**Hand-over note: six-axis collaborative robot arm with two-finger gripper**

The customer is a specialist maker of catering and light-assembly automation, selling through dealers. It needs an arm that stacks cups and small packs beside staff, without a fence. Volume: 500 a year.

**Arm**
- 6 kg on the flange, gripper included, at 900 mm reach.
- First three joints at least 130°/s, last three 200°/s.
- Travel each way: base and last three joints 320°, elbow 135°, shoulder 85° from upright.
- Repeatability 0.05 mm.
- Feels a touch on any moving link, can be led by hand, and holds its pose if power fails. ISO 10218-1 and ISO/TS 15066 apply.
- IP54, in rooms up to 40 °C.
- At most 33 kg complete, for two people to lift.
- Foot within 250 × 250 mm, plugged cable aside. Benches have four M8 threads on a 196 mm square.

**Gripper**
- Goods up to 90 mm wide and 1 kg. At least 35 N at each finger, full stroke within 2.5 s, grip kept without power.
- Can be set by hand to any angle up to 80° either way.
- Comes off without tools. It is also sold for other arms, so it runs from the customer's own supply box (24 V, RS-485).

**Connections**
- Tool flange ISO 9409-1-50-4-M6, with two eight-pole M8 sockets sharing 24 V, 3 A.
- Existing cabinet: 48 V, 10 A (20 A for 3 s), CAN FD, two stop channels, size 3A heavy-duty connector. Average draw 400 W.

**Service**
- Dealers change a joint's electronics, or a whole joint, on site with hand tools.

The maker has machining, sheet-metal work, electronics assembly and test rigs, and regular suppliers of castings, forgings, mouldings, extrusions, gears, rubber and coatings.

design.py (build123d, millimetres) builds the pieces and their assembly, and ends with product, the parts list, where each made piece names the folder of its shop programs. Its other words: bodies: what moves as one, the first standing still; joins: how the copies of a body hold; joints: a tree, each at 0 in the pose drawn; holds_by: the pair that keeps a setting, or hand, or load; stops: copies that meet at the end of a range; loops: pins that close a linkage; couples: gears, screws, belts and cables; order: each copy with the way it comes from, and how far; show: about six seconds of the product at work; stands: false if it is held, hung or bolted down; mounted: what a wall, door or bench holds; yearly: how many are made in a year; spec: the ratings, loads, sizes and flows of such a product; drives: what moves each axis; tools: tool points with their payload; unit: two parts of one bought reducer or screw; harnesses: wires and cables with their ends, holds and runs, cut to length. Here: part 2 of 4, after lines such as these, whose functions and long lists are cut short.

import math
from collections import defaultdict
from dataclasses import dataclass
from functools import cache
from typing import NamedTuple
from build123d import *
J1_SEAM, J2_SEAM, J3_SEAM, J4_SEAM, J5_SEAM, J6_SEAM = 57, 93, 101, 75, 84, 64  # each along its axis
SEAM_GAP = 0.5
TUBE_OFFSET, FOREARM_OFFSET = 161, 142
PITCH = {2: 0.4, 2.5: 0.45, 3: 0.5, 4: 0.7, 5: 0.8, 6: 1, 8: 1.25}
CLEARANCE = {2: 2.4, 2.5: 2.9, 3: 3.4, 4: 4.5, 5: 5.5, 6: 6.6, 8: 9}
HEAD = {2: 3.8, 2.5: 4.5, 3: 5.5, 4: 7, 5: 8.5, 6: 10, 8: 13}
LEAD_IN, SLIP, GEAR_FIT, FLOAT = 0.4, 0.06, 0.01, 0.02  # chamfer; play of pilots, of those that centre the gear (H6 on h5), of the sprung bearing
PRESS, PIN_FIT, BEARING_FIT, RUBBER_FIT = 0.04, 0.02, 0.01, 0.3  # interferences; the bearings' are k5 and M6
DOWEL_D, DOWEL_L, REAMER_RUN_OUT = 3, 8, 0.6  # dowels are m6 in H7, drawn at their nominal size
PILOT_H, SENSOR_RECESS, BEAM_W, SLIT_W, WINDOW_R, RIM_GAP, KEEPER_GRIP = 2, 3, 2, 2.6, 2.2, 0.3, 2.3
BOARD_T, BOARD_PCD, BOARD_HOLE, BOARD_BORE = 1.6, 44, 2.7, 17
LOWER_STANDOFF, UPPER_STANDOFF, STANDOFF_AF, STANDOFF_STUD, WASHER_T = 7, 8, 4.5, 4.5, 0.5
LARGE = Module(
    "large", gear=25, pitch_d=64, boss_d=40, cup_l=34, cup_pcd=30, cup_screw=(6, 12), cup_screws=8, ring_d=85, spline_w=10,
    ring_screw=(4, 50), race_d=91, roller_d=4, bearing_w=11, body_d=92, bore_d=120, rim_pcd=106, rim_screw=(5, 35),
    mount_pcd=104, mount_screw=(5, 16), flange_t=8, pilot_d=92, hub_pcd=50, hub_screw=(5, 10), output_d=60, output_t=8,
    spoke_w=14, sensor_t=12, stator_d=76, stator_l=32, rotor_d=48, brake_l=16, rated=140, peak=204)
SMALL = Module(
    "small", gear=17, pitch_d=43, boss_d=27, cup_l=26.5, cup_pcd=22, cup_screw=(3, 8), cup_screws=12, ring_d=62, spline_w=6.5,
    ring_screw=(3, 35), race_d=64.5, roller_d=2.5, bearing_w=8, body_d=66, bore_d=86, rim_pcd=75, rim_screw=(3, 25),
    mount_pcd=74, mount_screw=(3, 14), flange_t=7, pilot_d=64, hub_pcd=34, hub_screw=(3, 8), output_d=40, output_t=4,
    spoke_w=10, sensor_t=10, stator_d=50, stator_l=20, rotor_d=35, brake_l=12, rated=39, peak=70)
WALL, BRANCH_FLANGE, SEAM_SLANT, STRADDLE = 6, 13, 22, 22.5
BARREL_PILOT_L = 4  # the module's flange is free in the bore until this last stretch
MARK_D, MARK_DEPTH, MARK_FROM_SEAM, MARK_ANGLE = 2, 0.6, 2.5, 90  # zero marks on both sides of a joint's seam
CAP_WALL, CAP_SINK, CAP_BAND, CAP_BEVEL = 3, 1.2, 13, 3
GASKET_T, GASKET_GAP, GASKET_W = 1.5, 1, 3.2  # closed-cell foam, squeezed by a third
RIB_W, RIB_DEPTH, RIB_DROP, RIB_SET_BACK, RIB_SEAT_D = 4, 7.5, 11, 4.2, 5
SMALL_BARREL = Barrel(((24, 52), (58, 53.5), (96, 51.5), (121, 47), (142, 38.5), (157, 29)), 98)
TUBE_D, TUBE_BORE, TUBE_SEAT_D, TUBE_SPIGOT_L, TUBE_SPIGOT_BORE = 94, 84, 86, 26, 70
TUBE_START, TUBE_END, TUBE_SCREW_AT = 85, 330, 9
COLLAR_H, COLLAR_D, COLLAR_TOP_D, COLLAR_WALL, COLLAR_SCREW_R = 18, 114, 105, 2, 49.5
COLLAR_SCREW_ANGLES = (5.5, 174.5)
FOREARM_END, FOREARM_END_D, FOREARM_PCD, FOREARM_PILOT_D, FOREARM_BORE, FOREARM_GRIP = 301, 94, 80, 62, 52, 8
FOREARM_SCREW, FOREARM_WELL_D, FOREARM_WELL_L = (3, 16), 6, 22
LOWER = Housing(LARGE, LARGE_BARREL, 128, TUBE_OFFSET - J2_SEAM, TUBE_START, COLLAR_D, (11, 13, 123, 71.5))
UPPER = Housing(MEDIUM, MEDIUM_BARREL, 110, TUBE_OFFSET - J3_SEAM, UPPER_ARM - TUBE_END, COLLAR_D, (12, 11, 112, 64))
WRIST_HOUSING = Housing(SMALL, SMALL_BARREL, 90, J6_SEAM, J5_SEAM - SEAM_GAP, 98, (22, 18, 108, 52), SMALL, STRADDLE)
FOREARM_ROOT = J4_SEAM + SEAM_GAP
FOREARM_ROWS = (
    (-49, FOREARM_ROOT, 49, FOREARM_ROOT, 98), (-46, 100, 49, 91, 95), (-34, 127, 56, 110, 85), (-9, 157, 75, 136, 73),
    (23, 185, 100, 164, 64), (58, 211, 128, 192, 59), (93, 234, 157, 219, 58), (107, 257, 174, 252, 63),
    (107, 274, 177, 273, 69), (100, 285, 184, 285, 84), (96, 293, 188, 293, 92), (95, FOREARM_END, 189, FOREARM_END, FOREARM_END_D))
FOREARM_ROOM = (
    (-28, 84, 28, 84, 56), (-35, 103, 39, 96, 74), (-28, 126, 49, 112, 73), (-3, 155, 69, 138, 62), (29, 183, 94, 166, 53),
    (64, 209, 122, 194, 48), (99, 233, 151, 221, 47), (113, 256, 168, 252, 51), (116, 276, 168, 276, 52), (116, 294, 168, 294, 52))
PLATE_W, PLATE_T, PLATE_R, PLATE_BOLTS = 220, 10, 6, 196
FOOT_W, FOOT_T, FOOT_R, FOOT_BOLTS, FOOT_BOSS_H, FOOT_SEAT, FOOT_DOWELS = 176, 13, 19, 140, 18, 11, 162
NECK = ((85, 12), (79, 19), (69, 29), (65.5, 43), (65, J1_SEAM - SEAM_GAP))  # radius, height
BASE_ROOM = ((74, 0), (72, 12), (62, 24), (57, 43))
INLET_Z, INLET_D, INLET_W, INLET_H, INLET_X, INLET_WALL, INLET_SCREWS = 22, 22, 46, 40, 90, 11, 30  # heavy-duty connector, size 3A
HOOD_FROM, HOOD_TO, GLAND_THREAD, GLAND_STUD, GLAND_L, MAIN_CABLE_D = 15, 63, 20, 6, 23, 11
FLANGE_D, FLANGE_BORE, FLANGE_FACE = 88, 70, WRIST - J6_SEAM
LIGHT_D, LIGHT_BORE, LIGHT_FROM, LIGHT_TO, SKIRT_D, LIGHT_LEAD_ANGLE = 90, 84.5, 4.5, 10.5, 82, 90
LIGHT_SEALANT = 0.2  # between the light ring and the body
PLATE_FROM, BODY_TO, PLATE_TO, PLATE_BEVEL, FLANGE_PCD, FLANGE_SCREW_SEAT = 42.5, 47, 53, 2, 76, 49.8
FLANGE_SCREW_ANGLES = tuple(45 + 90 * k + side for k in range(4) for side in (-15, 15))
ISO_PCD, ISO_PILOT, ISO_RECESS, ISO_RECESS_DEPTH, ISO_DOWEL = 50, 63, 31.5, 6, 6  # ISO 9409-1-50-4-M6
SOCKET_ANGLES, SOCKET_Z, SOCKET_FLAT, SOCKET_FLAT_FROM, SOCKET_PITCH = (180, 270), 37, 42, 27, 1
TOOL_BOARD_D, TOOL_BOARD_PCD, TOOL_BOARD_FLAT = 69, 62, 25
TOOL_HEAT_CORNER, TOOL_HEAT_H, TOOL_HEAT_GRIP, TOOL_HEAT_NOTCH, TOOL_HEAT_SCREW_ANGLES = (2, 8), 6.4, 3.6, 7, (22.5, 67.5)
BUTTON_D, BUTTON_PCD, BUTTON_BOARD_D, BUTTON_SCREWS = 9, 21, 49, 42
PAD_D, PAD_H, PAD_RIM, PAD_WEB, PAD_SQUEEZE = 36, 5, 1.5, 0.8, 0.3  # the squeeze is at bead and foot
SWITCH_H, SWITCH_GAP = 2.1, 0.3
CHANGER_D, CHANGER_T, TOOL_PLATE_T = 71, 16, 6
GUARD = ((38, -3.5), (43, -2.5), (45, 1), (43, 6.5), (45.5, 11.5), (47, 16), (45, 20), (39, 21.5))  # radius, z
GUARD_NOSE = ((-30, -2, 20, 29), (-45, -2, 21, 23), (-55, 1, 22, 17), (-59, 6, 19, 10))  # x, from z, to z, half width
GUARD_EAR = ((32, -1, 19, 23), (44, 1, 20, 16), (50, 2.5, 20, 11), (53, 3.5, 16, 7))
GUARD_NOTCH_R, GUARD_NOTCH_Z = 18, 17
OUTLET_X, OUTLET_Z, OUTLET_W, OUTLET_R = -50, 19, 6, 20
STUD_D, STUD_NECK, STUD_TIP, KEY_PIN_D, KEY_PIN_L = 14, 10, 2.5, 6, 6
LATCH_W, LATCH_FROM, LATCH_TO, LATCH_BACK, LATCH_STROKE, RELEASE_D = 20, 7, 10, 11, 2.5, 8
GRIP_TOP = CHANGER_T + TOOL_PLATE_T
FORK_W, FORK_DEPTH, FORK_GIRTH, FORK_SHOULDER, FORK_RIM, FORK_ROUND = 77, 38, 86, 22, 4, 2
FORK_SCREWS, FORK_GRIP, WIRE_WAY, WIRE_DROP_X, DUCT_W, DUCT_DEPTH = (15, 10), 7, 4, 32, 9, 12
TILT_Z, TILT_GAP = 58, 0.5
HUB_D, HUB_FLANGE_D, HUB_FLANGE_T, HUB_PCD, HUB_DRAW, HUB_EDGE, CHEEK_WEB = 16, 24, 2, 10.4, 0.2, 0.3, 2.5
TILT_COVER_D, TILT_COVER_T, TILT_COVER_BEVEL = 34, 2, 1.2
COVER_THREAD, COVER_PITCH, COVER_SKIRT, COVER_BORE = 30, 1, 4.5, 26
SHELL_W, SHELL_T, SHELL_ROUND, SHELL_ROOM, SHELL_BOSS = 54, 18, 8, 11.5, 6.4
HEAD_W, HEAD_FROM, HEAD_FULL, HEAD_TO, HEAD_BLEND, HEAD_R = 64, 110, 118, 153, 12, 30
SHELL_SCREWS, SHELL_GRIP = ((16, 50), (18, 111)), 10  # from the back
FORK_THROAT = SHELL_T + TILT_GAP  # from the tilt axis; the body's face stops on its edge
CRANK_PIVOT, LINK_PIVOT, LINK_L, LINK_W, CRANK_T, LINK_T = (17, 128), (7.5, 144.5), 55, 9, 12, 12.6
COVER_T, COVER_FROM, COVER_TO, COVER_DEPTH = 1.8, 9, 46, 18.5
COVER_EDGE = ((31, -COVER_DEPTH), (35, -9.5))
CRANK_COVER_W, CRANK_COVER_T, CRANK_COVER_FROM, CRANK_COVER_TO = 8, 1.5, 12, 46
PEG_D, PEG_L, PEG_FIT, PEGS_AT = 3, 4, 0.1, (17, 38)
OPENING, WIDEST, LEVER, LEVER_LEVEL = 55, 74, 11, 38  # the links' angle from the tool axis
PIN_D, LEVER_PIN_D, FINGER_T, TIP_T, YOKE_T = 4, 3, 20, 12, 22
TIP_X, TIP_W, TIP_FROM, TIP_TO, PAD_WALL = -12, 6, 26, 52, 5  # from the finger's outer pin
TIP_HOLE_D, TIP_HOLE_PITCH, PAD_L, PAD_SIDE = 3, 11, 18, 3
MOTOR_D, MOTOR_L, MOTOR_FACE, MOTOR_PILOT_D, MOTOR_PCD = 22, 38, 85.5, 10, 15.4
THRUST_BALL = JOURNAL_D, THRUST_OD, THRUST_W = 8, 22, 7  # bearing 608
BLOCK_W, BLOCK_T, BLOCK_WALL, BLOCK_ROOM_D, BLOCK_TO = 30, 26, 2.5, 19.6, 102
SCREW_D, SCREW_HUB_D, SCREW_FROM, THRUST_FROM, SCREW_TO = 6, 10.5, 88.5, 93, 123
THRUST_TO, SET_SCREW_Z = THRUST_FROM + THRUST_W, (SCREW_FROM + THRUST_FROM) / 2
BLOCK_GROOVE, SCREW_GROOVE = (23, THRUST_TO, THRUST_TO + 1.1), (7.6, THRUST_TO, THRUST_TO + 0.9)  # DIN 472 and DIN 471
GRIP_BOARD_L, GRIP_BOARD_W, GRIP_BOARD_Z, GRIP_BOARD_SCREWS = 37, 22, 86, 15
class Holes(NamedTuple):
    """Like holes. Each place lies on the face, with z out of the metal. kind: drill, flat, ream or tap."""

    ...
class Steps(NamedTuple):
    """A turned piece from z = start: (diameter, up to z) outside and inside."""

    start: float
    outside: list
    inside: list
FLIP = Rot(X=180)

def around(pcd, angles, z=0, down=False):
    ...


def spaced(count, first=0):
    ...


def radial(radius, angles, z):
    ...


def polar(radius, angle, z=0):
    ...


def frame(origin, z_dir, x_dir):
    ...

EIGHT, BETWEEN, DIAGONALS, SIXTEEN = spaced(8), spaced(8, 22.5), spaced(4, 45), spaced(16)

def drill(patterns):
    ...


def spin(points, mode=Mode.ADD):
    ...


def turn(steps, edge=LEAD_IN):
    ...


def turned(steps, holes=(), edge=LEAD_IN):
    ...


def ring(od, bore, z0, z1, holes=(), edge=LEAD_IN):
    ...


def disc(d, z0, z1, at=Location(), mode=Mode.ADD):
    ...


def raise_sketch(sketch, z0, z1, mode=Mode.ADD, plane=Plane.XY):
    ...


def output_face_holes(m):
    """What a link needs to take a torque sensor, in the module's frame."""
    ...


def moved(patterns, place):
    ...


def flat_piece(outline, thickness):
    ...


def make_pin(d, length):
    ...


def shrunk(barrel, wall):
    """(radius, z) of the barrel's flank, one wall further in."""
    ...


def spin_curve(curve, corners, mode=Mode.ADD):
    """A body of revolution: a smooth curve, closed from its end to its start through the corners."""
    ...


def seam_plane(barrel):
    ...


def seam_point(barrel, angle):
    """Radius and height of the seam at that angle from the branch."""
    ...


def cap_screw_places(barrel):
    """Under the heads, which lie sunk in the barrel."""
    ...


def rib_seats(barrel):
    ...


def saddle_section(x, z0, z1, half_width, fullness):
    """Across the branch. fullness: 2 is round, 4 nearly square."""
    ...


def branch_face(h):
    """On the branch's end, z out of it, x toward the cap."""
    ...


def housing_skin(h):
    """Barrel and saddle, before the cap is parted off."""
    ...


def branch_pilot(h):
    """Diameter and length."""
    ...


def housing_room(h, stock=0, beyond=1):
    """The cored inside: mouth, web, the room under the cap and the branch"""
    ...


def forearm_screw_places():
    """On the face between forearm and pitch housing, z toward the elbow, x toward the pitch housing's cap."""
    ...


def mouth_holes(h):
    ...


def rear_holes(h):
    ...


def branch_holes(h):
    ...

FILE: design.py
def zero_mark(skin, seam, side):
    """A dimple in the skin, on that side of a joint's seam."""
    ray = (seam * radial(0, [MARK_ANGLE], side * MARK_FROM_SEAM)[0]).z_axis
    radius = min(far for p, _ in skin.find_intersection_points(ray) if (far := (p - ray.position).dot(ray.direction)) > 0)
    return Holes([seam * radial(round(radius, 1), [MARK_ANGLE], side * MARK_FROM_SEAM)[0]], MARK_D, MARK_DEPTH, above=1)


def side_holes(h):
    screws = cap_screw_places(h.barrel)
    patterns = [Holes([place * Pos(Z=2) for place in screws], 5, 2, "flat", above=5), Holes(screws, 2.5, 6)]
    if h in (LOWER, UPPER):
        patterns += moved([Holes(radial(TUBE_SEAT_D / 2, BETWEEN, TUBE_SCREW_AT), 5, 9, "tap")], branch_face(h))
    if h is not WRIST_HOUSING:
        patterns.append(zero_mark(housing_skin(h), Location(), 1))
    if h.drives:
        patterns.append(zero_mark(housing_skin(h), branch_face(h), -1))
    return patterns


def barrel_lead_ins(m):
    """Diameter and z of the chamfered edges: the seal's seat, the pilot and the web."""
    return (m.bore_d, 0), (m.flange_d, m.z_seat - BARREL_PILOT_L), (m.web_bore, m.z_seat)


def make_housing(h):
    pilot_d, pilot_l = branch_pilot(h)
    m = h.module
    with BuildPart() as housing:
        add(housing_skin(h))
        split(bisect_by=seam_plane(h.barrel), keep=Keep.BOTTOM)
        with BuildPart(mode=Mode.PRIVATE) as pilot:
            spin([(0, -1), (pilot_d / 2, -1), (pilot_d / 2, pilot_l - LEAD_IN), (pilot_d / 2 - LEAD_IN, pilot_l), (0, pilot_l)])
        add(branch_face(h) * pilot.part)
        add(housing_room(h), mode=Mode.SUBTRACT)
        disc(m.bore_d, 0, m.z_relief, mode=Mode.SUBTRACT)
        for size, z in barrel_lead_ins(m):
            r = size / 2
            spin([(0, z - 0.1), (r + 0.6, z - 0.1), (r - 0.5, z + 1), (0, z + 1)], Mode.SUBTRACT)
        drill(mouth_holes(h) + rear_holes(h) + branch_holes(h) + side_holes(h))
    return housing.part


# ================================================================ Caps
def cap_plane(barrel):
    return seam_plane(barrel).offset(GASKET_GAP)


@cache
def cap_skin(barrel):
    """The dome, with a sunk band under its crown that runs out in a tongue down the long side."""
    top, crown = barrel.rows[-1]
    band, tip, wide = top - CAP_BAND, seam_point(barrel, 180)[1] + 20, 0.5 * crown
    with BuildSketch(Plane.YZ) as sunk:
        Polygon((-80, band), (-wide, band), (-wide / 2, tip), (wide / 2, tip), (wide, band), (80, band), (80, top + 1), (-80, top + 1), align=None)
        fillet(sunk.vertices().group_by(Axis.Y)[0], wide / 2)
        fillet(sunk.vertices().filter_by(lambda v: abs(abs(v.X) - wide) < 0.01), 9)
    with BuildPart() as skin:
        spin_curve(shrunk(barrel, 0), [(0, top), (0, barrel.rows[0][0])])
        extrude(sunk.sketch, -80, mode=Mode.SUBTRACT)
        split(bisect_by=Plane.XY.offset(band), keep=Keep.BOTTOM)
        spin_curve(shrunk(barrel, CAP_SINK), [(0, top), (0, barrel.rows[0][0])])
        spin([(crown - 2 * CAP_BEVEL - 2, top + 1), (crown + 14, top - 10), (crown + 14, top + 1)], Mode.SUBTRACT)
    return skin.part


@cache
def cap_room(barrel):
    with BuildPart() as room:
        spin_curve(shrunk(barrel, CAP_WALL), [(0, barrel.rows[-1][0]), (0, barrel.rows[0][0])])
        split(bisect_by=Plane.XY.offset(barrel.rows[-1][0] - CAP_WALL), keep=Keep.BOTTOM)
        chamfer(room.edges().sort_by(Axis.Z)[-1], 2.5)
    return room.part


@cache
def cap_ribs(barrel):
    """Four ribs that reach into the barrel, find their seats there and take the screws"""
    top = barrel.rows[-1][0]
    with BuildPart() as ribs:
        for seat in rib_seats(barrel):
            with BuildSketch(Plane(seat * Pos(RIB_SEAT_D / 2 - RIB_DEPTH / 2 - 0.2, 0, -RIB_DROP))):
                SlotOverall(RIB_DEPTH, RIB_W)
            extrude(amount=top - seat.position.Z + RIB_DROP - CAP_WALL, taper=-0.6)
        spin_curve(shrunk(barrel, CAP_WALL - 1), [(0, top), (0, barrel.rows[0][0])], Mode.INTERSECT)
    return ribs.part


def cap_holes(barrel):
    return [Holes([place * Pos(Z=-1.5) for place in cap_screw_places(barrel)], 1.7, 11)]


def make_cap(barrel):
    with BuildPart() as cap:
        add(cap_skin(barrel))
        add(cap_room(barrel), mode=Mode.SUBTRACT)
        split(bisect_by=cap_plane(barrel))
        add(cap_ribs(barrel))
        drill(cap_holes(barrel))
    return cap.part


CEILING = SMALL_BARREL.rows[-1][0] - CAP_WALL


def button_bosses():
    with BuildPart() as bosses:
        with Locations(*around(BUTTON_SCREWS, (90, 270), CEILING - PAD_H)):
            Cone(2.4, 2.5, PAD_H + 1, align=(Align.CENTER, Align.CENTER, Align.MIN))
    return bosses.part


def button_holes():
    return [Holes(around(BUTTON_PCD, DIAGONALS, CEILING + CAP_WALL), BUTTON_D + 0.5, CAP_WALL, "flat")]


def button_screw_holes():
    return [Holes(around(BUTTON_SCREWS, (90, 270), CEILING - PAD_H, down=True), 1.7, 6)]


def make_wrist_cap():
    with BuildPart() as cap:
        add(make_cap(SMALL_BARREL))
        add(button_bosses())
        drill(button_holes() + button_screw_holes())
    return cap.part


def button_plungers():
    with BuildPart() as plungers:
        with Locations(*around(BUTTON_PCD, DIAGONALS, SWITCH_H + SWITCH_GAP)):
            Cone(1.8, 2, PAD_H, align=(Align.CENTER, Align.CENTER, Align.MIN))
    return plungers.part


def make_button_pad():
    """The board presses its bead against the cap; its web lets each key down on a switch."""
    with BuildPart() as pad:
        rim, bead = PAD_D / 2 - PAD_RIM, PAD_H + PAD_SQUEEZE
        spin([(0, PAD_H), (rim + 0.3, PAD_H), (rim + 0.6, bead), (rim + 0.8, bead), (rim + 1.1, PAD_H), (PAD_D / 2 - 0.1, PAD_H),
              (PAD_D / 2, -PAD_SQUEEZE), (rim, -PAD_SQUEEZE), (rim, PAD_H - PAD_WEB), (0, PAD_H - PAD_WEB)])
        add(button_plungers())
        with Locations(*around(BUTTON_PCD, DIAGONALS, PAD_H)):
            Cone(BUTTON_D / 2, BUTTON_D / 2 - 0.2, CAP_WALL + 0.6, align=(Align.CENTER, Align.CENTER, Align.MIN))
    return pad.part


@cache
def gasket_outline(barrel):
    """In the seam's plane."""
    rim = [(a, seam_point(barrel, a)[0] - 0.2) for a in spaced(24)]
    stretch = 1 / math.cos(math.radians(SEAM_SLANT))
    with BuildSketch() as outline:
        for inset, mode in ((0, Mode.ADD), (GASKET_W, Mode.SUBTRACT)):
            with BuildLine():
                Spline(*[(polar(r - inset, a).X * stretch, polar(r - inset, a).Y) for a, r in rim], periodic=True)
            make_face(mode=mode)
    return outline.sketch


def make_cap_gasket(barrel):
    return flat_piece(gasket_outline(barrel), GASKET_T)


# ================================================================ Base
def corners(side, z):
    return [Pos(x * side / 2, y * side / 2, z) for x in (-1, 1) for y in (-1, 1)]


def plate_outline():
    with BuildSketch() as outline:
        RectangleRounded(PLATE_W, PLATE_W, PLATE_R)
    return outline.sketch


def mounting_plate_holes():
    return [Holes(corners(FOOT_BOLTS, 0), 8, PLATE_T + 0.5, "tap"), Holes(corners(PLATE_BOLTS, 0), CLEARANCE[8], PLATE_T),
            Holes(around(FOOT_DOWELS, (90, 270)), 5, 6, "ream")]


def make_mounting_plate():
    with BuildPart() as plate:
        raise_sketch(plate_outline(), -PLATE_T, 0)
        drill(mounting_plate_holes())
    return plate.part


def base_skin():
    with BuildPart() as skin:
        with BuildSketch():
            RectangleRounded(FOOT_W, FOOT_W, FOOT_R)
        extrude(amount=FOOT_T, taper=3)
        fillet(skin.edges().group_by(Axis.Z)[-1], 2)
        for angle in DIAGONALS[:2]:
            with BuildSketch(Plane.XY.offset(FOOT_T - 3)):
                SlotCenterToCenter(FOOT_BOLTS * math.sqrt(2), 32, rotation=angle)
            extrude(amount=FOOT_BOSS_H - FOOT_T + 3, taper=25)
        spin_curve(NECK, [(0, NECK[-1][1]), (0, NECK[0][1])])
        with BuildSketch():
            with Locations((-INLET_X + 18, 0)):
                RectangleRounded(42, INLET_W + 4, 5)
        extrude(amount=INLET_H, taper=2)
    return skin.part


def base_room():
    bore = LARGE.link_bore / 2
    with BuildPart() as room:
        spin([(0, -10), (BASE_ROOM[0][0] + 2, -10), *BASE_ROOM[1:], (bore, BASE_ROOM[-1][1]), (bore - 1, J1_SEAM + 10), (0, J1_SEAM + 10)])
        with BuildSketch(Plane.XY.offset(INLET_WALL - 3)):
            with Locations((INLET_WALL - INLET_X, 0)):
                RectangleRounded(40, INLET_W + 4 - 2 * INLET_WALL, 4, align=(Align.MIN, Align.CENTER))
        extrude(amount=INLET_H - 2 * INLET_WALL + 8)
    return room.part


BASE_FACE = Pos(Z=J1_SEAM) * Rot(Z=STRADDLE)
BASE_BRACKET, EARTH_SEAT = BASE_SEATS = around(96, (180, 135), BASE_ROOM[-1][1] + 2, down=True)
INLET = frame((-INLET_X, 0, INLET_Z), (-1, 0, 0), (0, 1, 0))


def base_top_holes():
    threads, dowel = moved(output_face_holes(LARGE), BASE_FACE)
    roof = J1_SEAM - SEAM_GAP - BASE_ROOM[-1][1]  # tapped right through
    return [threads._replace(depth=roof), dowel, Holes(corners(FOOT_BOLTS, FOOT_BOSS_H), 16, FOOT_BOSS_H - FOOT_SEAT, "flat")]


def base_sole_holes():
    return [Holes(around(FOOT_DOWELS, (90, 270), down=True), 5.1, 7), Holes([p * FLIP for p in corners(FOOT_BOLTS, 0)], CLEARANCE[8], FOOT_BOSS_H),
            Holes([p * Pos(Z=2) for p in BASE_SEATS], 16, 2, "flat", above=1), Holes(BASE_SEATS, 3, 8, "tap")]


def inlet_holes():
    return moved([Holes([Location()], INLET_D, INLET_WALL + 1), Holes(around(INLET_SCREWS, (0, 180)), 3, 7, "tap")], INLET)


def base_mark():
    return [zero_mark(base_skin(), Pos(Z=J1_SEAM - SEAM_GAP) * Rot(Z=90), -1)]


def make_base():
    top, pilot = J1_SEAM - SEAM_GAP, (LARGE.pilot_d - SLIP) / 2
    with BuildPart() as base:
        add(base_skin())
        split(bisect_by=Plane(INLET), keep=Keep.BOTTOM)
        spin([(0, top), (pilot, top), (pilot, top + PILOT_H - LEAD_IN), (pilot - LEAD_IN, top + PILOT_H), (0, top + PILOT_H)])
        add(base_room(), mode=Mode.SUBTRACT)
        drill(base_top_holes() + base_sole_holes() + inlet_holes() + base_mark())
    return base.part


def make_base_socket():
    with BuildPart() as inlet:
        with BuildSketch() as flange:
            Polygon(*both_sides([(12, -14.5), (22, 0), (12, 14.5)]), align=None)
            fillet(flange.vertices(), 5)
        extrude(amount=3)
        with BuildSketch():
            RectangleRounded(23, 26, 3)
        extrude(amount=23)
        drill([Holes(around(INLET_SCREWS, (0, 180), 3), CLEARANCE[3], 3)])
    return inlet.part


def make_base_plug():
    """The hood of the controller's cable, with its locking lever."""
    with BuildPart() as hood:
        with BuildSketch(Plane.XY.offset(HOOD_FROM)):
            RectangleRounded(27, 30, 4)
        extrude(amount=HOOD_TO - HOOD_FROM)
        spin([(21, HOOD_TO - 14), (13, HOOD_TO), (21, HOOD_TO)], Mode.SUBTRACT)
        with BuildSketch(Plane.XY.offset(HOOD_FROM + 2)):
            with Locations((2, 0)):
                RectangleRounded(28, 34, 5)
        extrude(amount=5)
        with Locations((0, 16, HOOD_FROM + 9), (0, -16, HOOD_FROM + 9)):
            Box(12, 2, 30)
        with BuildSketch(Plane.XY.offset(HOOD_FROM)):
            RectangleRounded(23, 26, 3)
        extrude(amount=8, mode=Mode.SUBTRACT)
        disc(GLAND_THREAD, HOOD_TO - GLAND_STUD - 3, HOOD_TO, mode=Mode.SUBTRACT)
    return hood.part


def make_cable_gland():
    with BuildPart() as gland:
        spin([(0, -GLAND_STUD), (GLAND_THREAD / 2, -GLAND_STUD), (GLAND_THREAD / 2, GLAND_L - 4), (7, GLAND_L), (0, GLAND_L)])
        with BuildSketch(Plane.XY, Plane.XY.offset(10)):
            RegularPolygon(11, 6, major_radius=False)
        extrude(amount=6)
    return gland.part


# ================================================================ Upper arm
TUBE_L = TUBE_END - TUBE_START
TUBE_ENDS = (Location(), Pos(Z=TUBE_L) * FLIP)
COLLAR_PLACES = [end * Rot(Z=a) for end in TUBE_ENDS for a in (90, 270)]


def arm_tube_steps():
    seat = TUBE_SPIGOT_L + 1
    return Steps(0, [(TUBE_D, TUBE_L)], [(TUBE_SEAT_D, seat), (TUBE_BORE, TUBE_L - seat), (TUBE_SEAT_D, TUBE_L)])


def tube_screw_places():
    return [end * place for end in TUBE_ENDS for place in radial(TUBE_D / 2, BETWEEN, TUBE_SCREW_AT)]


def collar_screw_places(radius):
    return radial(radius, COLLAR_SCREW_ANGLES, COLLAR_H / 2)


def arm_tube_holes():
    collar = [half * place for half in COLLAR_PLACES for place in collar_screw_places(TUBE_D / 2)]
    return [Holes(tube_screw_places(), CLEARANCE[5], 5), Holes(collar, 2.5, 5, "tap")]


def make_arm_tube():
    return turned(arm_tube_steps(), arm_tube_holes())


def collar_holes():
    return [Holes(collar_screw_places(COLLAR_SCREW_R + 5), 5, 5, "flat", above=2), Holes(collar_screw_places(COLLAR_SCREW_R), CLEARANCE[2.5], 3)]


def collar_skin():
    with BuildPart() as skin:
        spin([(TUBE_D / 2, 0), (COLLAR_D / 2, 0), (COLLAR_TOP_D / 2 + 0.4, COLLAR_H - 1.5), (COLLAR_TOP_D / 2 - 1, COLLAR_H),
              (TUBE_D / 2 + 0.2, COLLAR_H)])
        split(bisect_by=Plane(Pos(Y=0.1) * Rot(X=-90.6)))
    return skin.part


def collar_room():
    """It takes the heads of the tube's screws"""
    under = COLLAR_H - COLLAR_WALL
    with BuildPart() as room:
        spin([(TUBE_D / 2 - 3, 0), (COLLAR_D / 2 - COLLAR_WALL, 0), (COLLAR_TOP_D / 2 - COLLAR_WALL + 0.4, under), (TUBE_D / 2 - 2, under)])
        split(bisect_by=Plane(Pos(Y=8) * Rot(X=-91)))
        spin([(COLLAR_SCREW_R, 0), (COLLAR_D / 2 - COLLAR_WALL, 0), (COLLAR_TOP_D / 2 - COLLAR_WALL + 0.4, under), (COLLAR_SCREW_R + 0.2, under)])
        split(bisect_by=Plane(Pos(Y=1.5) * Rot(X=-90.6)))
    return room.part


def make_collar_half():
    with BuildPart() as collar:
        add(collar_skin())
        add(collar_room(), mode=Mode.SUBTRACT)
        drill(collar_holes())
    return collar.part


# ================================================================ Forearm
FOREARM_ROOT_FACE = frame((0, 0, J4_SEAM), (0, 0, -1), (0, 1, 0))
FOREARM_BRACKET = frame((0, -12, 134), (0, 0, -1), (0, 1, 0))  # on a cast boss
FOREARM_END_FACE = frame((0, FOREARM_OFFSET, FOREARM_END), (0, 0, -1), (0, 1, 0))


def forearm_plane(row):
    y0, z0, y1, z1, _ = row
    across = Vector(0, y1 - y0, z1 - z0)
    return Plane((0, (y0 + y1) / 2, (z0 + z1) / 2), x_dir=across, z_dir=Vector(1, 0, 0).cross(across))


def forearm_section(row, grow=0):
    a, b = math.dist(row[:2], row[2:4]) / 2 + grow, row[4] / 2 + grow
    points = [Vector(polar(a, angle).X, polar(b, angle).Y) for angle in spaced(16)]
    return forearm_plane(row) * Face(Wire([Edge.make_spline(points, periodic=True, parameters=list(range(17)))]))


def forearm_skin(grow=0):
    with BuildPart() as skin:
        loft([forearm_section(row, grow) for row in FOREARM_ROWS])
    return skin.part


def forearm_room(beyond=3):
    with BuildPart() as room:
        loft([forearm_section(row, -0.5) for row in FOREARM_ROOM])
        disc(SMALL.link_bore, FOREARM_ROOT - beyond, FOREARM_ROOM[0][1])
        disc(FOREARM_BORE, FOREARM_ROOM[-1][1], FOREARM_END + beyond, Pos(Y=FOREARM_OFFSET))
        disc(9, -20, 0, FOREARM_BRACKET, Mode.SUBTRACT)
    return room.part


def forearm_root_holes():
    return moved(output_face_holes(SMALL), FOREARM_ROOT_FACE)


def forearm_end_holes():
    return moved([Holes([place * FLIP for place in forearm_screw_places()], CLEARANCE[FOREARM_SCREW[0]], FOREARM_GRIP + 1),
                  Holes(around(FOREARM_PCD, [180], down=True), DOWEL_D + 0.1, DOWEL_L / 2 + 1)], FOREARM_END_FACE)


def forearm_jig_holes():
    return [Holes([FOREARM_BRACKET], 3, 5, "tap"), zero_mark(forearm_skin(), FOREARM_ROOT_FACE * Pos(Z=-SEAM_GAP), -1)]


def forearm_counterbores():
    """The heads lie deep in the flare; only the small mouths of their wells show."""
    mouths = [place * Pos(Z=FOREARM_GRIP + FOREARM_WELL_L) for place in forearm_screw_places()]
    return moved([Holes(mouths, FOREARM_WELL_D, FOREARM_WELL_L, "flat")], FOREARM_END_FACE)


def make_forearm():
    pilot, nose = (SMALL.pilot_d - SLIP) / 2, FOREARM_ROOT - PILOT_H
    with BuildPart() as forearm:
        add(forearm_skin())
        spin([(0, nose), (pilot - LEAD_IN, nose), (pilot, nose + LEAD_IN), (pilot, FOREARM_ROOT + 1), (0, FOREARM_ROOT + 1)])
        add(forearm_room(), mode=Mode.SUBTRACT)
        disc(FOREARM_PILOT_D, -1, PILOT_H + 0.5, FOREARM_END_FACE, Mode.SUBTRACT)
        drill(forearm_root_holes() + forearm_end_holes() + forearm_counterbores() + forearm_jig_holes())
    return forearm.part


# ================================================================ Flange unit
def flange_adapter_steps():
    end = LIGHT_TO + PILOT_H
    return Steps(SEAM_GAP - PILOT_H, [(SMALL.pilot_d - SLIP, SEAM_GAP), (LIGHT_D, LIGHT_FROM), (SKIRT_D, LIGHT_TO), (FLANGE_BORE - SLIP, end)],
                 [(SMALL.link_bore, end)])


def flange_adapter_holes():
    return [*moved(output_face_holes(SMALL), FLIP),
            Holes(around(FLANGE_PCD, FLANGE_SCREW_ANGLES, LIGHT_TO), 3, 6.6, "tap"),
            Holes(around(TOOL_BOARD_PCD, DIAGONALS, LIGHT_TO + PILOT_H), 2.5, 5.5, "tap"),
            Holes(around(TOOL_BOARD_PCD, TOOL_HEAT_SCREW_ANGLES, LIGHT_TO + PILOT_H), 2.5, 7.5, "tap")]


def light_lead_hole():
    return [Holes(radial(SKIRT_D / 2, [LIGHT_LEAD_ANGLE + 12], (LIGHT_FROM + LIGHT_TO) / 2), 4, 14)]


def make_flange_adapter():
    return turned(flange_adapter_steps(), flange_adapter_holes() + light_lead_hole())


def tool_heat_outline():
    with BuildSketch() as outline:
        Circle(TOOL_BOARD_D / 2)
        with Locations(TOOL_HEAT_CORNER):
            Rectangle(TOOL_BOARD_D, TOOL_BOARD_D, align=Align.MIN, mode=Mode.INTERSECT)
        with PolarLocations(TOOL_BOARD_D / 2, 1, DIAGONALS[0]):  # round the standoff
            SlotCenterToCenter(TOOL_BOARD_D - TOOL_BOARD_PCD, TOOL_HEAT_NOTCH, mode=Mode.SUBTRACT)
    return outline.sketch


def tool_heat_holes():
    screws = around(TOOL_BOARD_PCD, TOOL_HEAT_SCREW_ANGLES, TOOL_HEAT_H)
    return [Holes(screws, CLEARANCE[2.5], TOOL_HEAT_H), Holes(screws, 4.8, TOOL_HEAT_H - TOOL_HEAT_GRIP, "flat")]


def make_tool_heat_block():
    """It leads the heat of the tool board's 24 V converter into the flange's metal."""
    with BuildPart() as block:
        raise_sketch(tool_heat_outline(), 0, TOOL_HEAT_H)
        drill(tool_heat_holes())
    return block.part


def flange_body_steps():
    return Steps(LIGHT_TO, [(FLANGE_D, BODY_TO)], [(FLANGE_BORE, BODY_TO)])


def flange_body_holes():
    return [Holes(around(FLANGE_PCD, FLANGE_SCREW_ANGLES, BODY_TO), CLEARANCE[3], BODY_TO - LIGHT_TO)]


def socket_holes():
    return [Holes(radial(SOCKET_FLAT, SOCKET_ANGLES, SOCKET_Z), 8, 8, "tap", fine=SOCKET_PITCH)]


def socket_flats():
    with BuildSketch() as flats:
        with Locations(*around(2 * SOCKET_FLAT + 12, SOCKET_ANGLES)):
            Rectangle(12, 42)
    return flats.sketch


def make_flange_body():
    with BuildPart() as body:
        turn(flange_body_steps())
        raise_sketch(socket_flats(), SOCKET_FLAT_FROM, BODY_TO, Mode.SUBTRACT)
        drill(flange_body_holes() + socket_holes())
    return body.part


def flange_plate_steps():
    return Steps(PLATE_FROM, [(FLANGE_BORE - SLIP, BODY_TO), (FLANGE_D, PLATE_TO), (ISO_PILOT, FLANGE_FACE)],
                 [(0, FLANGE_FACE - ISO_RECESS_DEPTH), (ISO_RECESS, FLANGE_FACE)])


def flange_plate_holes():
    screws = around(FLANGE_PCD, FLANGE_SCREW_ANGLES, PLATE_TO)
    return [Holes(screws, CLEARANCE[3], PLATE_TO - BODY_TO), Holes(screws, 6, PLATE_TO - FLANGE_SCREW_SEAT, "flat"),
            Holes(around(ISO_PCD, DIAGONALS, FLANGE_FACE), 6, 9.5, "tap"), Holes(around(ISO_PCD, [90], FLANGE_FACE), ISO_DOWEL, 6, "ream")]


def make_flange_plate():
    r = FLANGE_D / 2
    with BuildPart() as plate:
        turn(flange_plate_steps())
        spin([(r + 1, PLATE_TO - PLATE_BEVEL - 1), (r + 1, PLATE_TO + 1), (r - PLATE_BEVEL - 1, PLATE_TO + 1)], Mode.SUBTRACT)
        drill(flange_plate_holes())
    return plate.part


def make_light_ring():
    top = LIGHT_TO - LIGHT_SEALANT
    with BuildPart() as light:
        spin([(LIGHT_BORE / 2, LIGHT_FROM), (LIGHT_D / 2, LIGHT_FROM), (LIGHT_D / 2 - 0.2, top), (LIGHT_BORE / 2 + 0.1, top)])
    return light.part


def make_light_strip():
    return ring(SKIRT_D + 2, SKIRT_D + SLIP, LIGHT_FROM + 0.5, LIGHT_TO - 0.5, edge=0.1)


def make_tool_socket():
    """M8, eight poles."""
    with BuildPart() as outlet:
        disc(8, -7, 8)
        with BuildSketch():
            RegularPolygon(5.5, 6, major_radius=False)
        extrude(amount=3)
        disc(6, 4, 8, mode=Mode.SUBTRACT)
    return outlet.part


# ================================================================ Changer and gripper
SIDE = Plane.XZ  # sketches of the gripper: x across, y along the tool


RELEASE_X = GUARD_EAR[-1][0]
RELEASE = radial(RELEASE_X, [0], (LATCH_FROM + LATCH_TO) / 2)[0]
TILT_SIDES = radial(0, (0, 180), TILT_Z)  # z along the tilt axis, outward


def key_pins():
    return around(ISO_PCD, (90, 270), CHANGER_T)


def outlet_flare():
    """The cable bends over one of its flanks, whichever way the flange winds it."""
    with BuildSketch() as flare:
        with Locations((0, OUTLET_Z)):
            Rectangle(OUTLET_W + 2 * OUTLET_R, OUTLET_R + OUTLET_W, align=(Align.CENTER, Align.MAX))
        with Locations(*both_sides([(OUTLET_W / 2 + OUTLET_R, OUTLET_Z)])):
            Circle(OUTLET_R, mode=Mode.SUBTRACT)
    return flare.sketch


def make_tool_changer():
    """The robot's side. Its waisted cable guard swells into a nose for the connector and an ear round the release button."""
    screws, back = around(ISO_PCD, DIAGONALS, CHANGER_T), LATCH_BACK + LATCH_STROKE
    with BuildPart() as changer:
        spin_curve(GUARD, [(0, GUARD[-1][1]), (0, GUARD[0][1])])
        for rows in (GUARD_NOSE, GUARD_EAR):
            loft([saddle_section(*row, 2.8) for row in rows])
        raise_sketch(outlet_flare(), OUTLET_X - OUTLET_W / 2, OUTLET_X + OUTLET_W / 2, Mode.SUBTRACT, Plane.YZ)
        disc(ISO_PILOT + 0.5, GUARD[0][1] - 1, 0, mode=Mode.SUBTRACT)
        disc(CHANGER_D + 1, CHANGER_T, GRIP_TOP + 2, mode=Mode.SUBTRACT)
        disc(2 * GUARD_NOTCH_R, -CHANGER_D, CHANGER_D, on_side([(0, GUARD_NOTCH_Z + GUARD_NOTCH_R)], 0)[0], Mode.SUBTRACT)
        turn(Steps(-3, [(ISO_RECESS - SLIP, 0), (CHANGER_D, CHANGER_T)], [(0, CHANGER_T)]))
        disc(STUD_D + SLIP, STUD_TIP - 0.5, CHANGER_T, mode=Mode.SUBTRACT)
        with Locations((-back, 0, LATCH_TO)):
            Box(back + CHANGER_D / 2, LATCH_W + 0.1, LATCH_TO - LATCH_FROM + 0.05, align=(Align.MIN, Align.CENTER, Align.MAX), mode=Mode.SUBTRACT)
        drill([Holes(screws, CLEARANCE[6], CHANGER_T), Holes(screws, 11, 8, "flat"), Holes(around(ISO_PCD, [90], down=True), 6.1, 6.5),
               Holes(key_pins(), KEY_PIN_D + SLIP, KEY_PIN_L + 0.5), Holes([RELEASE], RELEASE_D + 0.2, RELEASE_X - CHANGER_D / 2 + LATCH_STROKE + 0.5)])
    return changer.part


def make_changer_latch():
    """A slide with the release button. The changer's own spring holds the edge of its eye in the stud's neck."""
    with BuildPart() as latch:
        with BuildSketch(Plane.XY.offset(LATCH_FROM)):
            with Locations((-LATCH_BACK, 0)):
                Rectangle(LATCH_BACK + CHANGER_D / 2, LATCH_W, align=(Align.MIN, Align.CENTER))
            with Locations((LATCH_STROKE - 0.2, 0)):
                Circle(STUD_D / 2 + 0.5, mode=Mode.SUBTRACT)
        extrude(amount=LATCH_TO - LATCH_FROM)
        disc(RELEASE_D, CHANGER_D / 2 - RELEASE_X, LATCH_STROKE, RELEASE)
    return latch.part


def fork_screw_places(z):
    return [Pos(x * FORK_SCREWS[0], y * FORK_SCREWS[1], z) for x in (-1, 1) for y in (-1, 1)]


def tool_plate_threads():
    return [Holes(fork_screw_places(GRIP_TOP), 4, TOOL_PLATE_T, "tap")]


def make_tool_plate():
    """The changer's tool side. The stud's cone pushes the latch aside; two pins carry the torque."""
    r, neck = STUD_D / 2, STUD_NECK / 2
    with BuildPart() as plate:
        turn(Steps(CHANGER_T, [(CHANGER_D, GRIP_TOP)], [(0, GRIP_TOP)]))
        spin([(0, STUD_TIP), (neck, STUD_TIP), (r, LATCH_FROM - 1), (r, LATCH_FROM), (neck, LATCH_FROM), (neck, LATCH_TO + 0.5),
              (r, LATCH_TO + 1), (r, CHANGER_T), (0, CHANGER_T)])
        add([place * FLIP * Pos(Z=-1) * make_pin(KEY_PIN_D, KEY_PIN_L + 1) for place in key_pins()])
        drill(tool_plate_threads())
    return plate.part


def both_sides(points):
    return [*points, *[(-x, y) for x, y in points[::-1]]]


def on_side(points, height):
    return [SIDE.location * Pos(x, y, height) for x, y in points]

def fork_outline():
    """Seen along the tilt axis: the round top sweeps in to the cheeks."""
    half, neck, rim = FORK_DEPTH / 2, TILT_Z - FORK_THROAT - 5, CHANGER_D / 2 + FORK_RIM
    with BuildSketch() as outline:
        Polygon(*both_sides([(rim, GRIP_TOP - FORK_RIM), (rim, GRIP_TOP + 1), (half, neck), (half, TILT_Z)]), align=None)
        fillet(outline.vertices().filter_by(lambda v: abs(v.Y - neck) < 0.01), 8.5)
        with Locations((0, TILT_Z)):
            Circle(half)
    return outline.sketch


def fork_shoulder():
    """Start, end and radius of the arc that is turned on the blank."""
    rise = (FORK_GIRTH - CHANGER_D) / 2
    return (CHANGER_D / 2, GRIP_TOP), (FORK_GIRTH / 2, GRIP_TOP + FORK_SHOULDER), math.ceil((FORK_SHOULDER ** 2 + rise ** 2) / (2 * rise))


def wire_duct():
    """From the changer's contacts to one cheek"""
    with BuildSketch() as duct:
        with Locations((WIRE_DROP_X + WIRE_WAY / 2 + 0.2, 0)):
            SlotOverall(WIRE_DROP_X, DUCT_W, align=(Align.MAX, Align.CENTER))
    return duct.sketch


def on_cheeks(x):
    return [side * Pos(Z=x) for side in TILT_SIDES]


def cover_threads():
    return [Holes(on_cheeks(FORK_W / 2), COVER_THREAD, COVER_SKIRT + 1.5, "tap", fine=COVER_PITCH)]


def gripper_bracket_holes():
    throat, web = TILT_Z - FORK_THROAT, SHELL_W / 2 + CHEEK_WEB
    drop = Pos(WIRE_DROP_X, 0, GRIP_TOP + DUCT_DEPTH) * FLIP
    return [Holes([place * FLIP for place in fork_screw_places(GRIP_TOP)], CLEARANCE[4], FORK_GRIP + 1),
            Holes(fork_screw_places(throat), HEAD[4] + 0.5, throat - GRIP_TOP - FORK_GRIP, "flat"),
            Holes([drop], WIRE_WAY, TILT_Z - HUB_FLANGE_D / 2 - drop.position.Z),
            Holes(on_cheeks(web)[:1], HUB_D, 2 * web, "ream")]


def make_gripper_bracket():
    top, girth_at, radius = fork_shoulder()
    end = TILT_Z + FORK_DEPTH
    with BuildSketch(Plane.XZ) as blank:
        with BuildLine():
            RadiusArc(top, girth_at, -radius)
            Polyline(girth_at, (girth_at[0], end), (0, end), (0, GRIP_TOP), top)
        make_face()
    with BuildSketch() as window:
        with Locations((0, TILT_Z - FORK_THROAT)):
            RectangleRounded(SHELL_W + SLIP, 2 * FORK_DEPTH, SHELL_ROUND, align=(Align.CENTER, Align.MIN))
    with BuildPart() as bracket:
        raise_sketch(fork_outline(), -FORK_W / 2, FORK_W / 2, plane=Plane.YZ)
        fillet(bracket.faces().filter_by(Axis.X).edges().filter_by(lambda e: e.center().Z > GRIP_TOP), FORK_ROUND)
        revolve(blank.sketch, Axis.Z, mode=Mode.INTERSECT)
        raise_sketch(window.sketch, -FORK_W, FORK_W, Mode.SUBTRACT, SIDE)
        raise_sketch(wire_duct(), GRIP_TOP, GRIP_TOP + DUCT_DEPTH, Mode.SUBTRACT)
        for side in TILT_SIDES:
            disc(COVER_THREAD - COVER_PITCH, SHELL_W / 2 + CHEEK_WEB, FORK_W, side, Mode.SUBTRACT)
        drill(gripper_bracket_holes() + cover_threads())
    return bracket.part


HUB_FACE = SHELL_W / 2 + CHEEK_WEB + HUB_FLANGE_T


def tilt_hub_steps():
    return Steps(SHELL_W / 2 + HUB_DRAW, [(HUB_D - SLIP, HUB_FACE - HUB_FLANGE_T), (HUB_FLANGE_D, HUB_FACE)], [(WIRE_WAY, HUB_FACE)])


def tilt_hub_holes():
    return [Holes(around(HUB_PCD, DIAGONALS, HUB_FACE), CLEARANCE[3], CHEEK_WEB + HUB_FLANGE_T)]


def make_tilt_hub():
    """The body's trunnion. Its spigot is shorter than the cheek's web, so its screws clamp the web between flange and body"""
    return turned(tilt_hub_steps(), tilt_hub_holes(), HUB_EDGE)


def tilt_cover_steps():
    relief = 1.5 * COVER_PITCH
    return Steps(-COVER_SKIRT, [(COVER_THREAD, -relief), (COVER_THREAD - relief, 0), (TILT_COVER_D, TILT_COVER_T)], [(COVER_BORE, 0), (0, TILT_COVER_T)])


def make_tilt_cover():
    """It is unscrewed by hand to reach the hub's screws."""
    with BuildPart() as cover:
        turn(tilt_cover_steps(), 0)
        rims = cover.edges().filter_by(GeomType.CIRCLE).group_by(Axis.Z)
        chamfer(rims[-1], TILT_COVER_BEVEL)
        chamfer(cover.edges().filter_by(GeomType.CIRCLE).group_by(Axis.Z)[0].sort_by(SortBy.RADIUS)[-1], LEAD_IN)
    return cover.part


def shell_outline(top=TILT_Z):
    with BuildSketch() as outline:
        Polygon(*both_sides([(SHELL_W / 2, top), (SHELL_W / 2, HEAD_FROM), (HEAD_W / 2, HEAD_FULL), (HEAD_W / 2, HEAD_TO)]), align=None)
        fillet(outline.vertices().filter_by(lambda v: top < v.Y < HEAD_TO), HEAD_BLEND)
        fillet(outline.vertices().group_by(Axis.Y)[-1], HEAD_R)
    return outline.sketch


@cache
def shell_skin():
    """Both halves: a round head, a top that is a half barrel about the tilt axis, and well rounded edges."""
    with BuildPart() as top:
        disc(2 * SHELL_T, -SHELL_W / 2, SHELL_W / 2, TILT_SIDES[0] * Rot(Z=180))
        fillet(top.edges().filter_by(GeomType.CIRCLE), SHELL_ROUND)
        split(bisect_by=Plane.XY.offset(TILT_Z), keep=Keep.BOTTOM)
    with BuildPart() as skin:
        raise_sketch(shell_outline(), -SHELL_T, SHELL_T, plane=SIDE)
        fillet(skin.faces().filter_by(Axis.Y).edges().filter_by(lambda e: e.center().Z > TILT_Z + 1), SHELL_ROUND)
        add(top.part)
    return skin.part


def shell_pocket():
    """Room for motor and board, the yoke's way and the open mouth for the links"""
    tail, hub_wall, wall, way_w = MOTOR_D / 2 + 0.5, SHELL_W / 2 - 9, SHELL_W / 2 - 3, YOKE_W / 2 + 1
    with BuildSketch() as pocket:
        Polygon(*both_sides([(tail, MOTOR_FACE - MOTOR_L - 1), (tail + 1, TILT_Z - 4), (hub_wall, TILT_Z - 4), (hub_wall, TILT_Z + 7), (wall, TILT_Z + 7),
                             (wall, BLOCK_TO + 3), (way_w, BLOCK_TO + 3), (way_w, HEAD_FULL), (42, HEAD_FULL + 4), (42, HEAD_TO + 11)]), align=None)
        fillet(pocket.vertices(), 2.7)
        with Locations(*both_sides([CRANK_PIVOT, LINK_PIVOT])):
            Circle(4, mode=Mode.SUBTRACT)
    return pocket.sketch


def shell_block_seat():
    """It takes the screw's thrust and the motor's torque. The cutter runs out past its corners"""
    length = BLOCK_TO - MOTOR_FACE + SLIP
    with BuildSketch() as seat:
        with Locations((0, (MOTOR_FACE + BLOCK_TO) / 2)):
            Rectangle(BLOCK_W + SLIP, length)
            with GridLocations(0, length - 5.4, 1, 2):
                SlotCenterToCenter(BLOCK_W + 1, 5.4)
    return seat.sketch


def shell_boss_tops():
    with BuildSketch() as tops:
        with Locations(*both_sides([CRANK_PIVOT, LINK_PIVOT])):
            Circle(5)
    return tops.sketch


def shell_holes(back):
    """The screws go through the back half into the front half, whose face stays smooth."""
    hub_screws = [side * place for side in TILT_SIDES for place in around(HUB_PCD, DIAGONALS, SHELL_W / 2)]
    holes = [Holes([p * FLIP for p in on_side(both_sides([CRANK_PIVOT, LINK_PIVOT]), SHELL_BOSS)], PIN_D, 7.8, "ream"),
             Holes(on_side(both_sides([LINK_PIVOT]), SHELL_T), 2, 4), Holes([p for p in hub_screws if p.position.Y < 0], 3, 6.4, "tap")]
    if back:
        screws = on_side(both_sides(SHELL_SCREWS), SHELL_T)
        return [*holes, Holes(screws, 6, SHELL_T - SHELL_GRIP, "flat"), Holes(screws, CLEARANCE[3], SHELL_T)]
    return [*holes, Holes([p * FLIP for p in on_side(both_sides(SHELL_SCREWS), 0)], 3, 7, "tap")]


def make_gripper_shell(back=False):
    with BuildPart() as shell:
        add(shell_skin())
        split(bisect_by=SIDE)
        raise_sketch(shell_pocket(), 0, SHELL_ROOM, Mode.SUBTRACT, SIDE)
        raise_sketch(shell_block_seat(), 0, BLOCK_T / 2, Mode.SUBTRACT, SIDE)
        raise_sketch(shell_boss_tops(), 0, SHELL_BOSS, Mode.SUBTRACT, SIDE)
        disc(WIRE_WAY, -SHELL_W, SHELL_W, TILT_SIDES[0], Mode.SUBTRACT)
        drill(shell_holes(back))
        pivots = shell_holes(back)[0]
        with Locations(*[place * FLIP * Pos(Z=pivots.depth + REAMER_RUN_OUT) for place in pivots.places]):  # the drill's point
            Cone(PIN_D / 2 - 0.1, 0, 0.7, align=(Align.CENTER, Align.CENTER, Align.MIN), mode=Mode.SUBTRACT)
    return shell.part


LEVER_END = polar(LEVER, 180 + LEVER_LEVEL)  # links lie along y, with their pivot at the origin


def crank_outline():
    with BuildSketch() as outline:
        add(link_outline())
        with Locations(LEVER_END / 2):
            SlotCenterToCenter(LEVER, 7, rotation=LEVER_LEVEL)
        fillet(outline.vertices().filter_by(lambda v: v.X < 0 and 0 < abs(v.Y) < 5 and math.hypot(v.X, v.Y) < 5 and abs(v.Y) > 0.01), 3.5)
    return outline.sketch


def link_outline():
    with BuildSketch() as outline:
        with Locations((0, LINK_L / 2)):
            SlotCenterToCenter(LINK_L, LINK_W, rotation=90)
    return outline.sketch


def link_holes(thickness=LINK_T):
    return [Holes([Pos(0, y, thickness / 2) for y in (0, LINK_L)], PIN_D + 0.05, thickness, "ream")]


def crank_holes():
    return [*link_holes(CRANK_T), Holes([Pos(LEVER_END) * Pos(Z=CRANK_T / 2)], LEVER_PIN_D - PIN_FIT, CRANK_T, "ream")]


def peg_places(side):
    """On a link's edge: side 1 is the outer one."""
    return [Pos(Y=y) * radial(LINK_W / 2, [90 - 90 * side], 0)[0] for y in PEGS_AT]


def peg_holes(side):
    return [Holes(peg_places(side), PEG_D, PEG_L + 0.5)]


def pegs(spots, d, length):
    """They stand along -z of their places, and end in a lead-in."""
    with BuildPart() as peg:
        spin([(0, -length), (d / 2 - LEAD_IN, -length), (d / 2, 1 - length), (d / 2, 0.5), (0, 0.5)])
    return [spot * peg.part for spot in spots]


def make_finger_crank():
    with BuildPart() as crank:
        raise_sketch(crank_outline(), -CRANK_T / 2, CRANK_T / 2)
        drill(crank_holes() + peg_holes(1))
    return crank.part


def make_finger_link():
    with BuildPart() as link:
        raise_sketch(link_outline(), -LINK_T / 2, LINK_T / 2)
        drill(link_holes() + peg_holes(-1))
    return link.part


# The covers lie on a link's edge at z = 0, with y along the link
COVER_PEGS = [Pos(Y=y) for y in PEGS_AT]


def cover_channel(wall):
    """Solid, over the link's thickness and that wall, with a degree of draft."""
    half, draft = LINK_T / 2 + 0.1 + wall, (COVER_DEPTH + 2 + wall) * math.tan(math.radians(1))
    with BuildSketch() as section:
        Polygon(*both_sides([(half + draft, -COVER_DEPTH - 2), (half, wall)]), align=None)
        if wall:
            fillet(section.vertices().group_by(Axis.Y)[-1], wall)
    with BuildPart() as channel:
        raise_sketch(section.sketch, -LINK_L, 0, plane=Plane.XZ)
    return channel.part


def link_cover_skin(edge=COVER_EDGE):
    """edge: y and z along the wings' free edge."""
    with BuildSketch() as outline:
        Polygon((COVER_FROM, -COVER_DEPTH), *edge, (COVER_TO, -1), (COVER_TO - 0.2, COVER_T), (COVER_FROM + 1, COVER_T), align=None)
    with BuildPart() as skin:
        raise_sketch(outline.sketch, -LINK_T, LINK_T, plane=Plane.YZ)
        add(cover_channel(COVER_T), mode=Mode.INTERSECT)
    return skin.part


def make_link_cover():
    """A channel round the inner link; its wings shut the gap to the crank."""
    with BuildPart() as cover:
        add(link_cover_skin())
        add(cover_channel(0), mode=Mode.SUBTRACT)
        add(pegs(COVER_PEGS, PEG_D + PEG_FIT, PEG_L))
    return cover.part


def make_crank_cover():
    with BuildPart() as cover:
        with BuildSketch():
            with Locations((0, CRANK_COVER_FROM)):
                RectangleRounded(CRANK_COVER_W, CRANK_COVER_TO - CRANK_COVER_FROM, 1, align=(Align.CENTER, Align.MIN))
        extrude(amount=CRANK_COVER_T, taper=3)
        add(pegs(COVER_PEGS, PEG_D + PEG_FIT, PEG_L))
    return cover.part


KNUCKLE = (LINK_PIVOT[0] - CRANK_PIVOT[0], LINK_PIVOT[1] - CRANK_PIVOT[1])  # the finger's inner pin
FINGER_SLOT_TO = KNUCKLE[1] + LINK_W / 2 + 1


def finger_outline():
    x0, x1 = TIP_X - TIP_W / 2, TIP_X + TIP_W / 2
    with BuildSketch() as outline:
        Polygon((-2, -7), (7, -2), (-6, TIP_FROM - 3), (x1, TIP_FROM - 1), (x1, TIP_TO), (x0, TIP_TO), (x0, KNUCKLE[1]), align=None)
        fillet(outline.vertices().filter_by(lambda v: v.Y < TIP_TO), 3.2)
    return outline.sketch


def finger_holes():
    return [Holes([Pos(x, y, FINGER_T / 2) for x, y in ((0, 0), KNUCKLE)], PIN_D - PIN_FIT, FINGER_T, "ream")]


def tip_relief():
    with BuildSketch() as relief:
        with Locations((TIP_X, TIP_FROM + 2)):
            Rectangle(20, 36, align=(Align.CENTER, Align.MIN))
    return relief.sketch


TIP_BACK = frame((TIP_X + TIP_W / 2, TIP_TO - TIP_T / 2, 0), (1, 0, 0), (0, 1, 0))  # at the centre of the tip's round end


def tip_holes():
    return [Holes([TIP_BACK * Pos(-x, 0, -TIP_W) * FLIP for x in (0, TIP_HOLE_PITCH)], TIP_HOLE_D, TIP_W)]


def tip_corners():
    with BuildSketch() as waste:
        Rectangle(TIP_T + 4, TIP_T + 16, align=(Align.MIN, Align.CENTER))
        Circle(TIP_T / 2 + 0.01, mode=Mode.SUBTRACT)
    return waste.sketch


def make_finger():
    with BuildPart() as finger:
        raise_sketch(finger_outline(), -FINGER_T / 2, FINGER_T / 2)
        raise_sketch(tip_relief(), TIP_T / 2, FINGER_T / 2, Mode.SUBTRACT)
        raise_sketch(tip_relief(), -FINGER_T / 2, -TIP_T / 2, Mode.SUBTRACT)
        with Locations((0, FINGER_SLOT_TO)):
            Box(60, 60, 2 * SHELL_BOSS, align=(Align.CENTER, Align.MAX, Align.CENTER), mode=Mode.SUBTRACT)
        raise_sketch(tip_corners(), -TIP_W, 0, Mode.SUBTRACT, Plane(TIP_BACK))
        drill(finger_holes() + tip_holes())
    return finger.part


def pad_outline(width, length):
    with BuildSketch() as outline:
        Circle(width / 2)
        Rectangle(length, width, align=(Align.MAX, Align.CENTER))
    return outline.sketch


def pad_room():
    with BuildPart() as room:
        raise_sketch(pad_outline(TIP_T + 0.05, PAD_L), -2, TIP_W)
    return room.part


def pad_studs():
    return pegs([Pos(-x, 0, TIP_W) for x in (0, TIP_HOLE_PITCH)], TIP_HOLE_D + RUBBER_FIT, TIP_W - 1)


def make_finger_pad():
    """A rubber shoe round the tip, whose back at z = 0 stays bare. Two studs hold it in the tip's holes, so it pulls off when worn."""
    with BuildPart() as pad:
        raise_sketch(pad_outline(TIP_T + 2 * PAD_SIDE, PAD_L), 0, TIP_W + PAD_WALL)
        fillet(pad.edges().group_by(Axis.Z)[-1], 1.5)
        add(pad_room(), mode=Mode.SUBTRACT)
        add(pad_studs())
    return pad.part


YOKE_W, YOKE_BACK, YOKE_FRONT, YOKE_THROAT = 23, 19, 4.5, 8  # from the slots


def yoke_outline():
    with BuildSketch() as outline:
        with Locations((0, (YOKE_FRONT - YOKE_BACK) / 2)):
            RectangleRounded(YOKE_W, YOKE_FRONT + YOKE_BACK, 2)
    return outline.sketch


def yoke_slots():
    with BuildSketch() as slots:
        with Locations(*both_sides([(CRANK_PIVOT[0] - LEVER + 1, 0)])):
            SlotCenterToCenter(2.6, LEVER_PIN_D + 0.1)
    return slots.sketch


def yoke_holes():
    return [Holes([Pos(Y=-YOKE_THROAT) * Rot(X=-90)], SCREW_D, YOKE_BACK - YOKE_THROAT + 0.5, "tap")]


def make_yoke():
    """The lead screw's nut, with a slot for each crank's pin."""
    with BuildPart() as yoke:
        raise_sketch(yoke_outline(), -YOKE_T / 2, YOKE_T / 2)
        raise_sketch(yoke_slots(), -YOKE_T / 2, YOKE_T / 2, Mode.SUBTRACT)
        with Locations((0, -YOKE_THROAT)):
            Box(40, 40, 2 * SHELL_BOSS, align=(Align.CENTER, Align.MIN, Align.CENTER), mode=Mode.SUBTRACT)
        drill(yoke_holes())
    return yoke.part


def yoke_z(opening):
    return CRANK_PIVOT[1] + LEVER * math.sin(math.radians(opening - LEVER_LEVEL))


# ================================================================ Gripper's drive
GRIP_BOARD = frame((BLOCK_W / 2 + WASHER_T + BOARD_T, 0, GRIP_BOARD_Z), (-1, 0, 0), (0, 0, 1))  # its sockets face the motor
GRIP_BOARD_HOLES = [Pos(SET_SCREW_Z - GRIP_BOARD_Z, side * GRIP_BOARD_SCREWS / 2) for side in (-1, 1)]


def motor_screw_places(z):
    return around(MOTOR_PCD, spaced(3), z)


def drive_block_bores():
    """Diameter and floor."""
    return (MOTOR_PILOT_D + SLIP, MOTOR_FACE - 0.5), (BLOCK_ROOM_D, MOTOR_FACE + BLOCK_WALL), (THRUST_OD, THRUST_FROM)


def drive_block_holes():
    board = [GRIP_BOARD * place * Pos(Z=BOARD_T + WASHER_T) * FLIP for place in GRIP_BOARD_HOLES]
    return [Holes(motor_screw_places(MOTOR_FACE + BLOCK_WALL), CLEARANCE[2], BLOCK_WALL), Holes(board, 2.5, 4.7, "tap"),
            Holes(radial(BLOCK_W / 2, [180], SET_SCREW_Z), 3.2, BLOCK_W / 2 - SCREW_HUB_D / 2)]


def make_drive_block():
    """It carries the motor, the screw's bearing and the board."""
    with BuildPart() as block:
        with Locations((0, 0, MOTOR_FACE)):
            Box(BLOCK_W, BLOCK_T, BLOCK_TO - MOTOR_FACE, align=(Align.CENTER, Align.CENTER, Align.MIN))
        for size, floor in drive_block_bores():
            disc(size, floor, BLOCK_TO, mode=Mode.SUBTRACT)
        chamfer(block.edges().filter_by(GeomType.CIRCLE).sort_by(Axis.Z)[-1], 0.3)
        disc(*BLOCK_GROOVE, mode=Mode.SUBTRACT)
        drill(drive_block_holes())
    return block.part


def lead_screw_steps():
    root, _, groove_to = SCREW_GROOVE
    relief, journal = 1.5 * PITCH[SCREW_D], JOURNAL_D + BEARING_FIT
    return Steps(SCREW_FROM, [(SCREW_HUB_D, THRUST_FROM), (journal, THRUST_TO), (root, groove_to), (journal, BLOCK_TO),
                              (SCREW_D - relief, BLOCK_TO + relief), (SCREW_D, SCREW_TO)], [(0, SCREW_TO)])
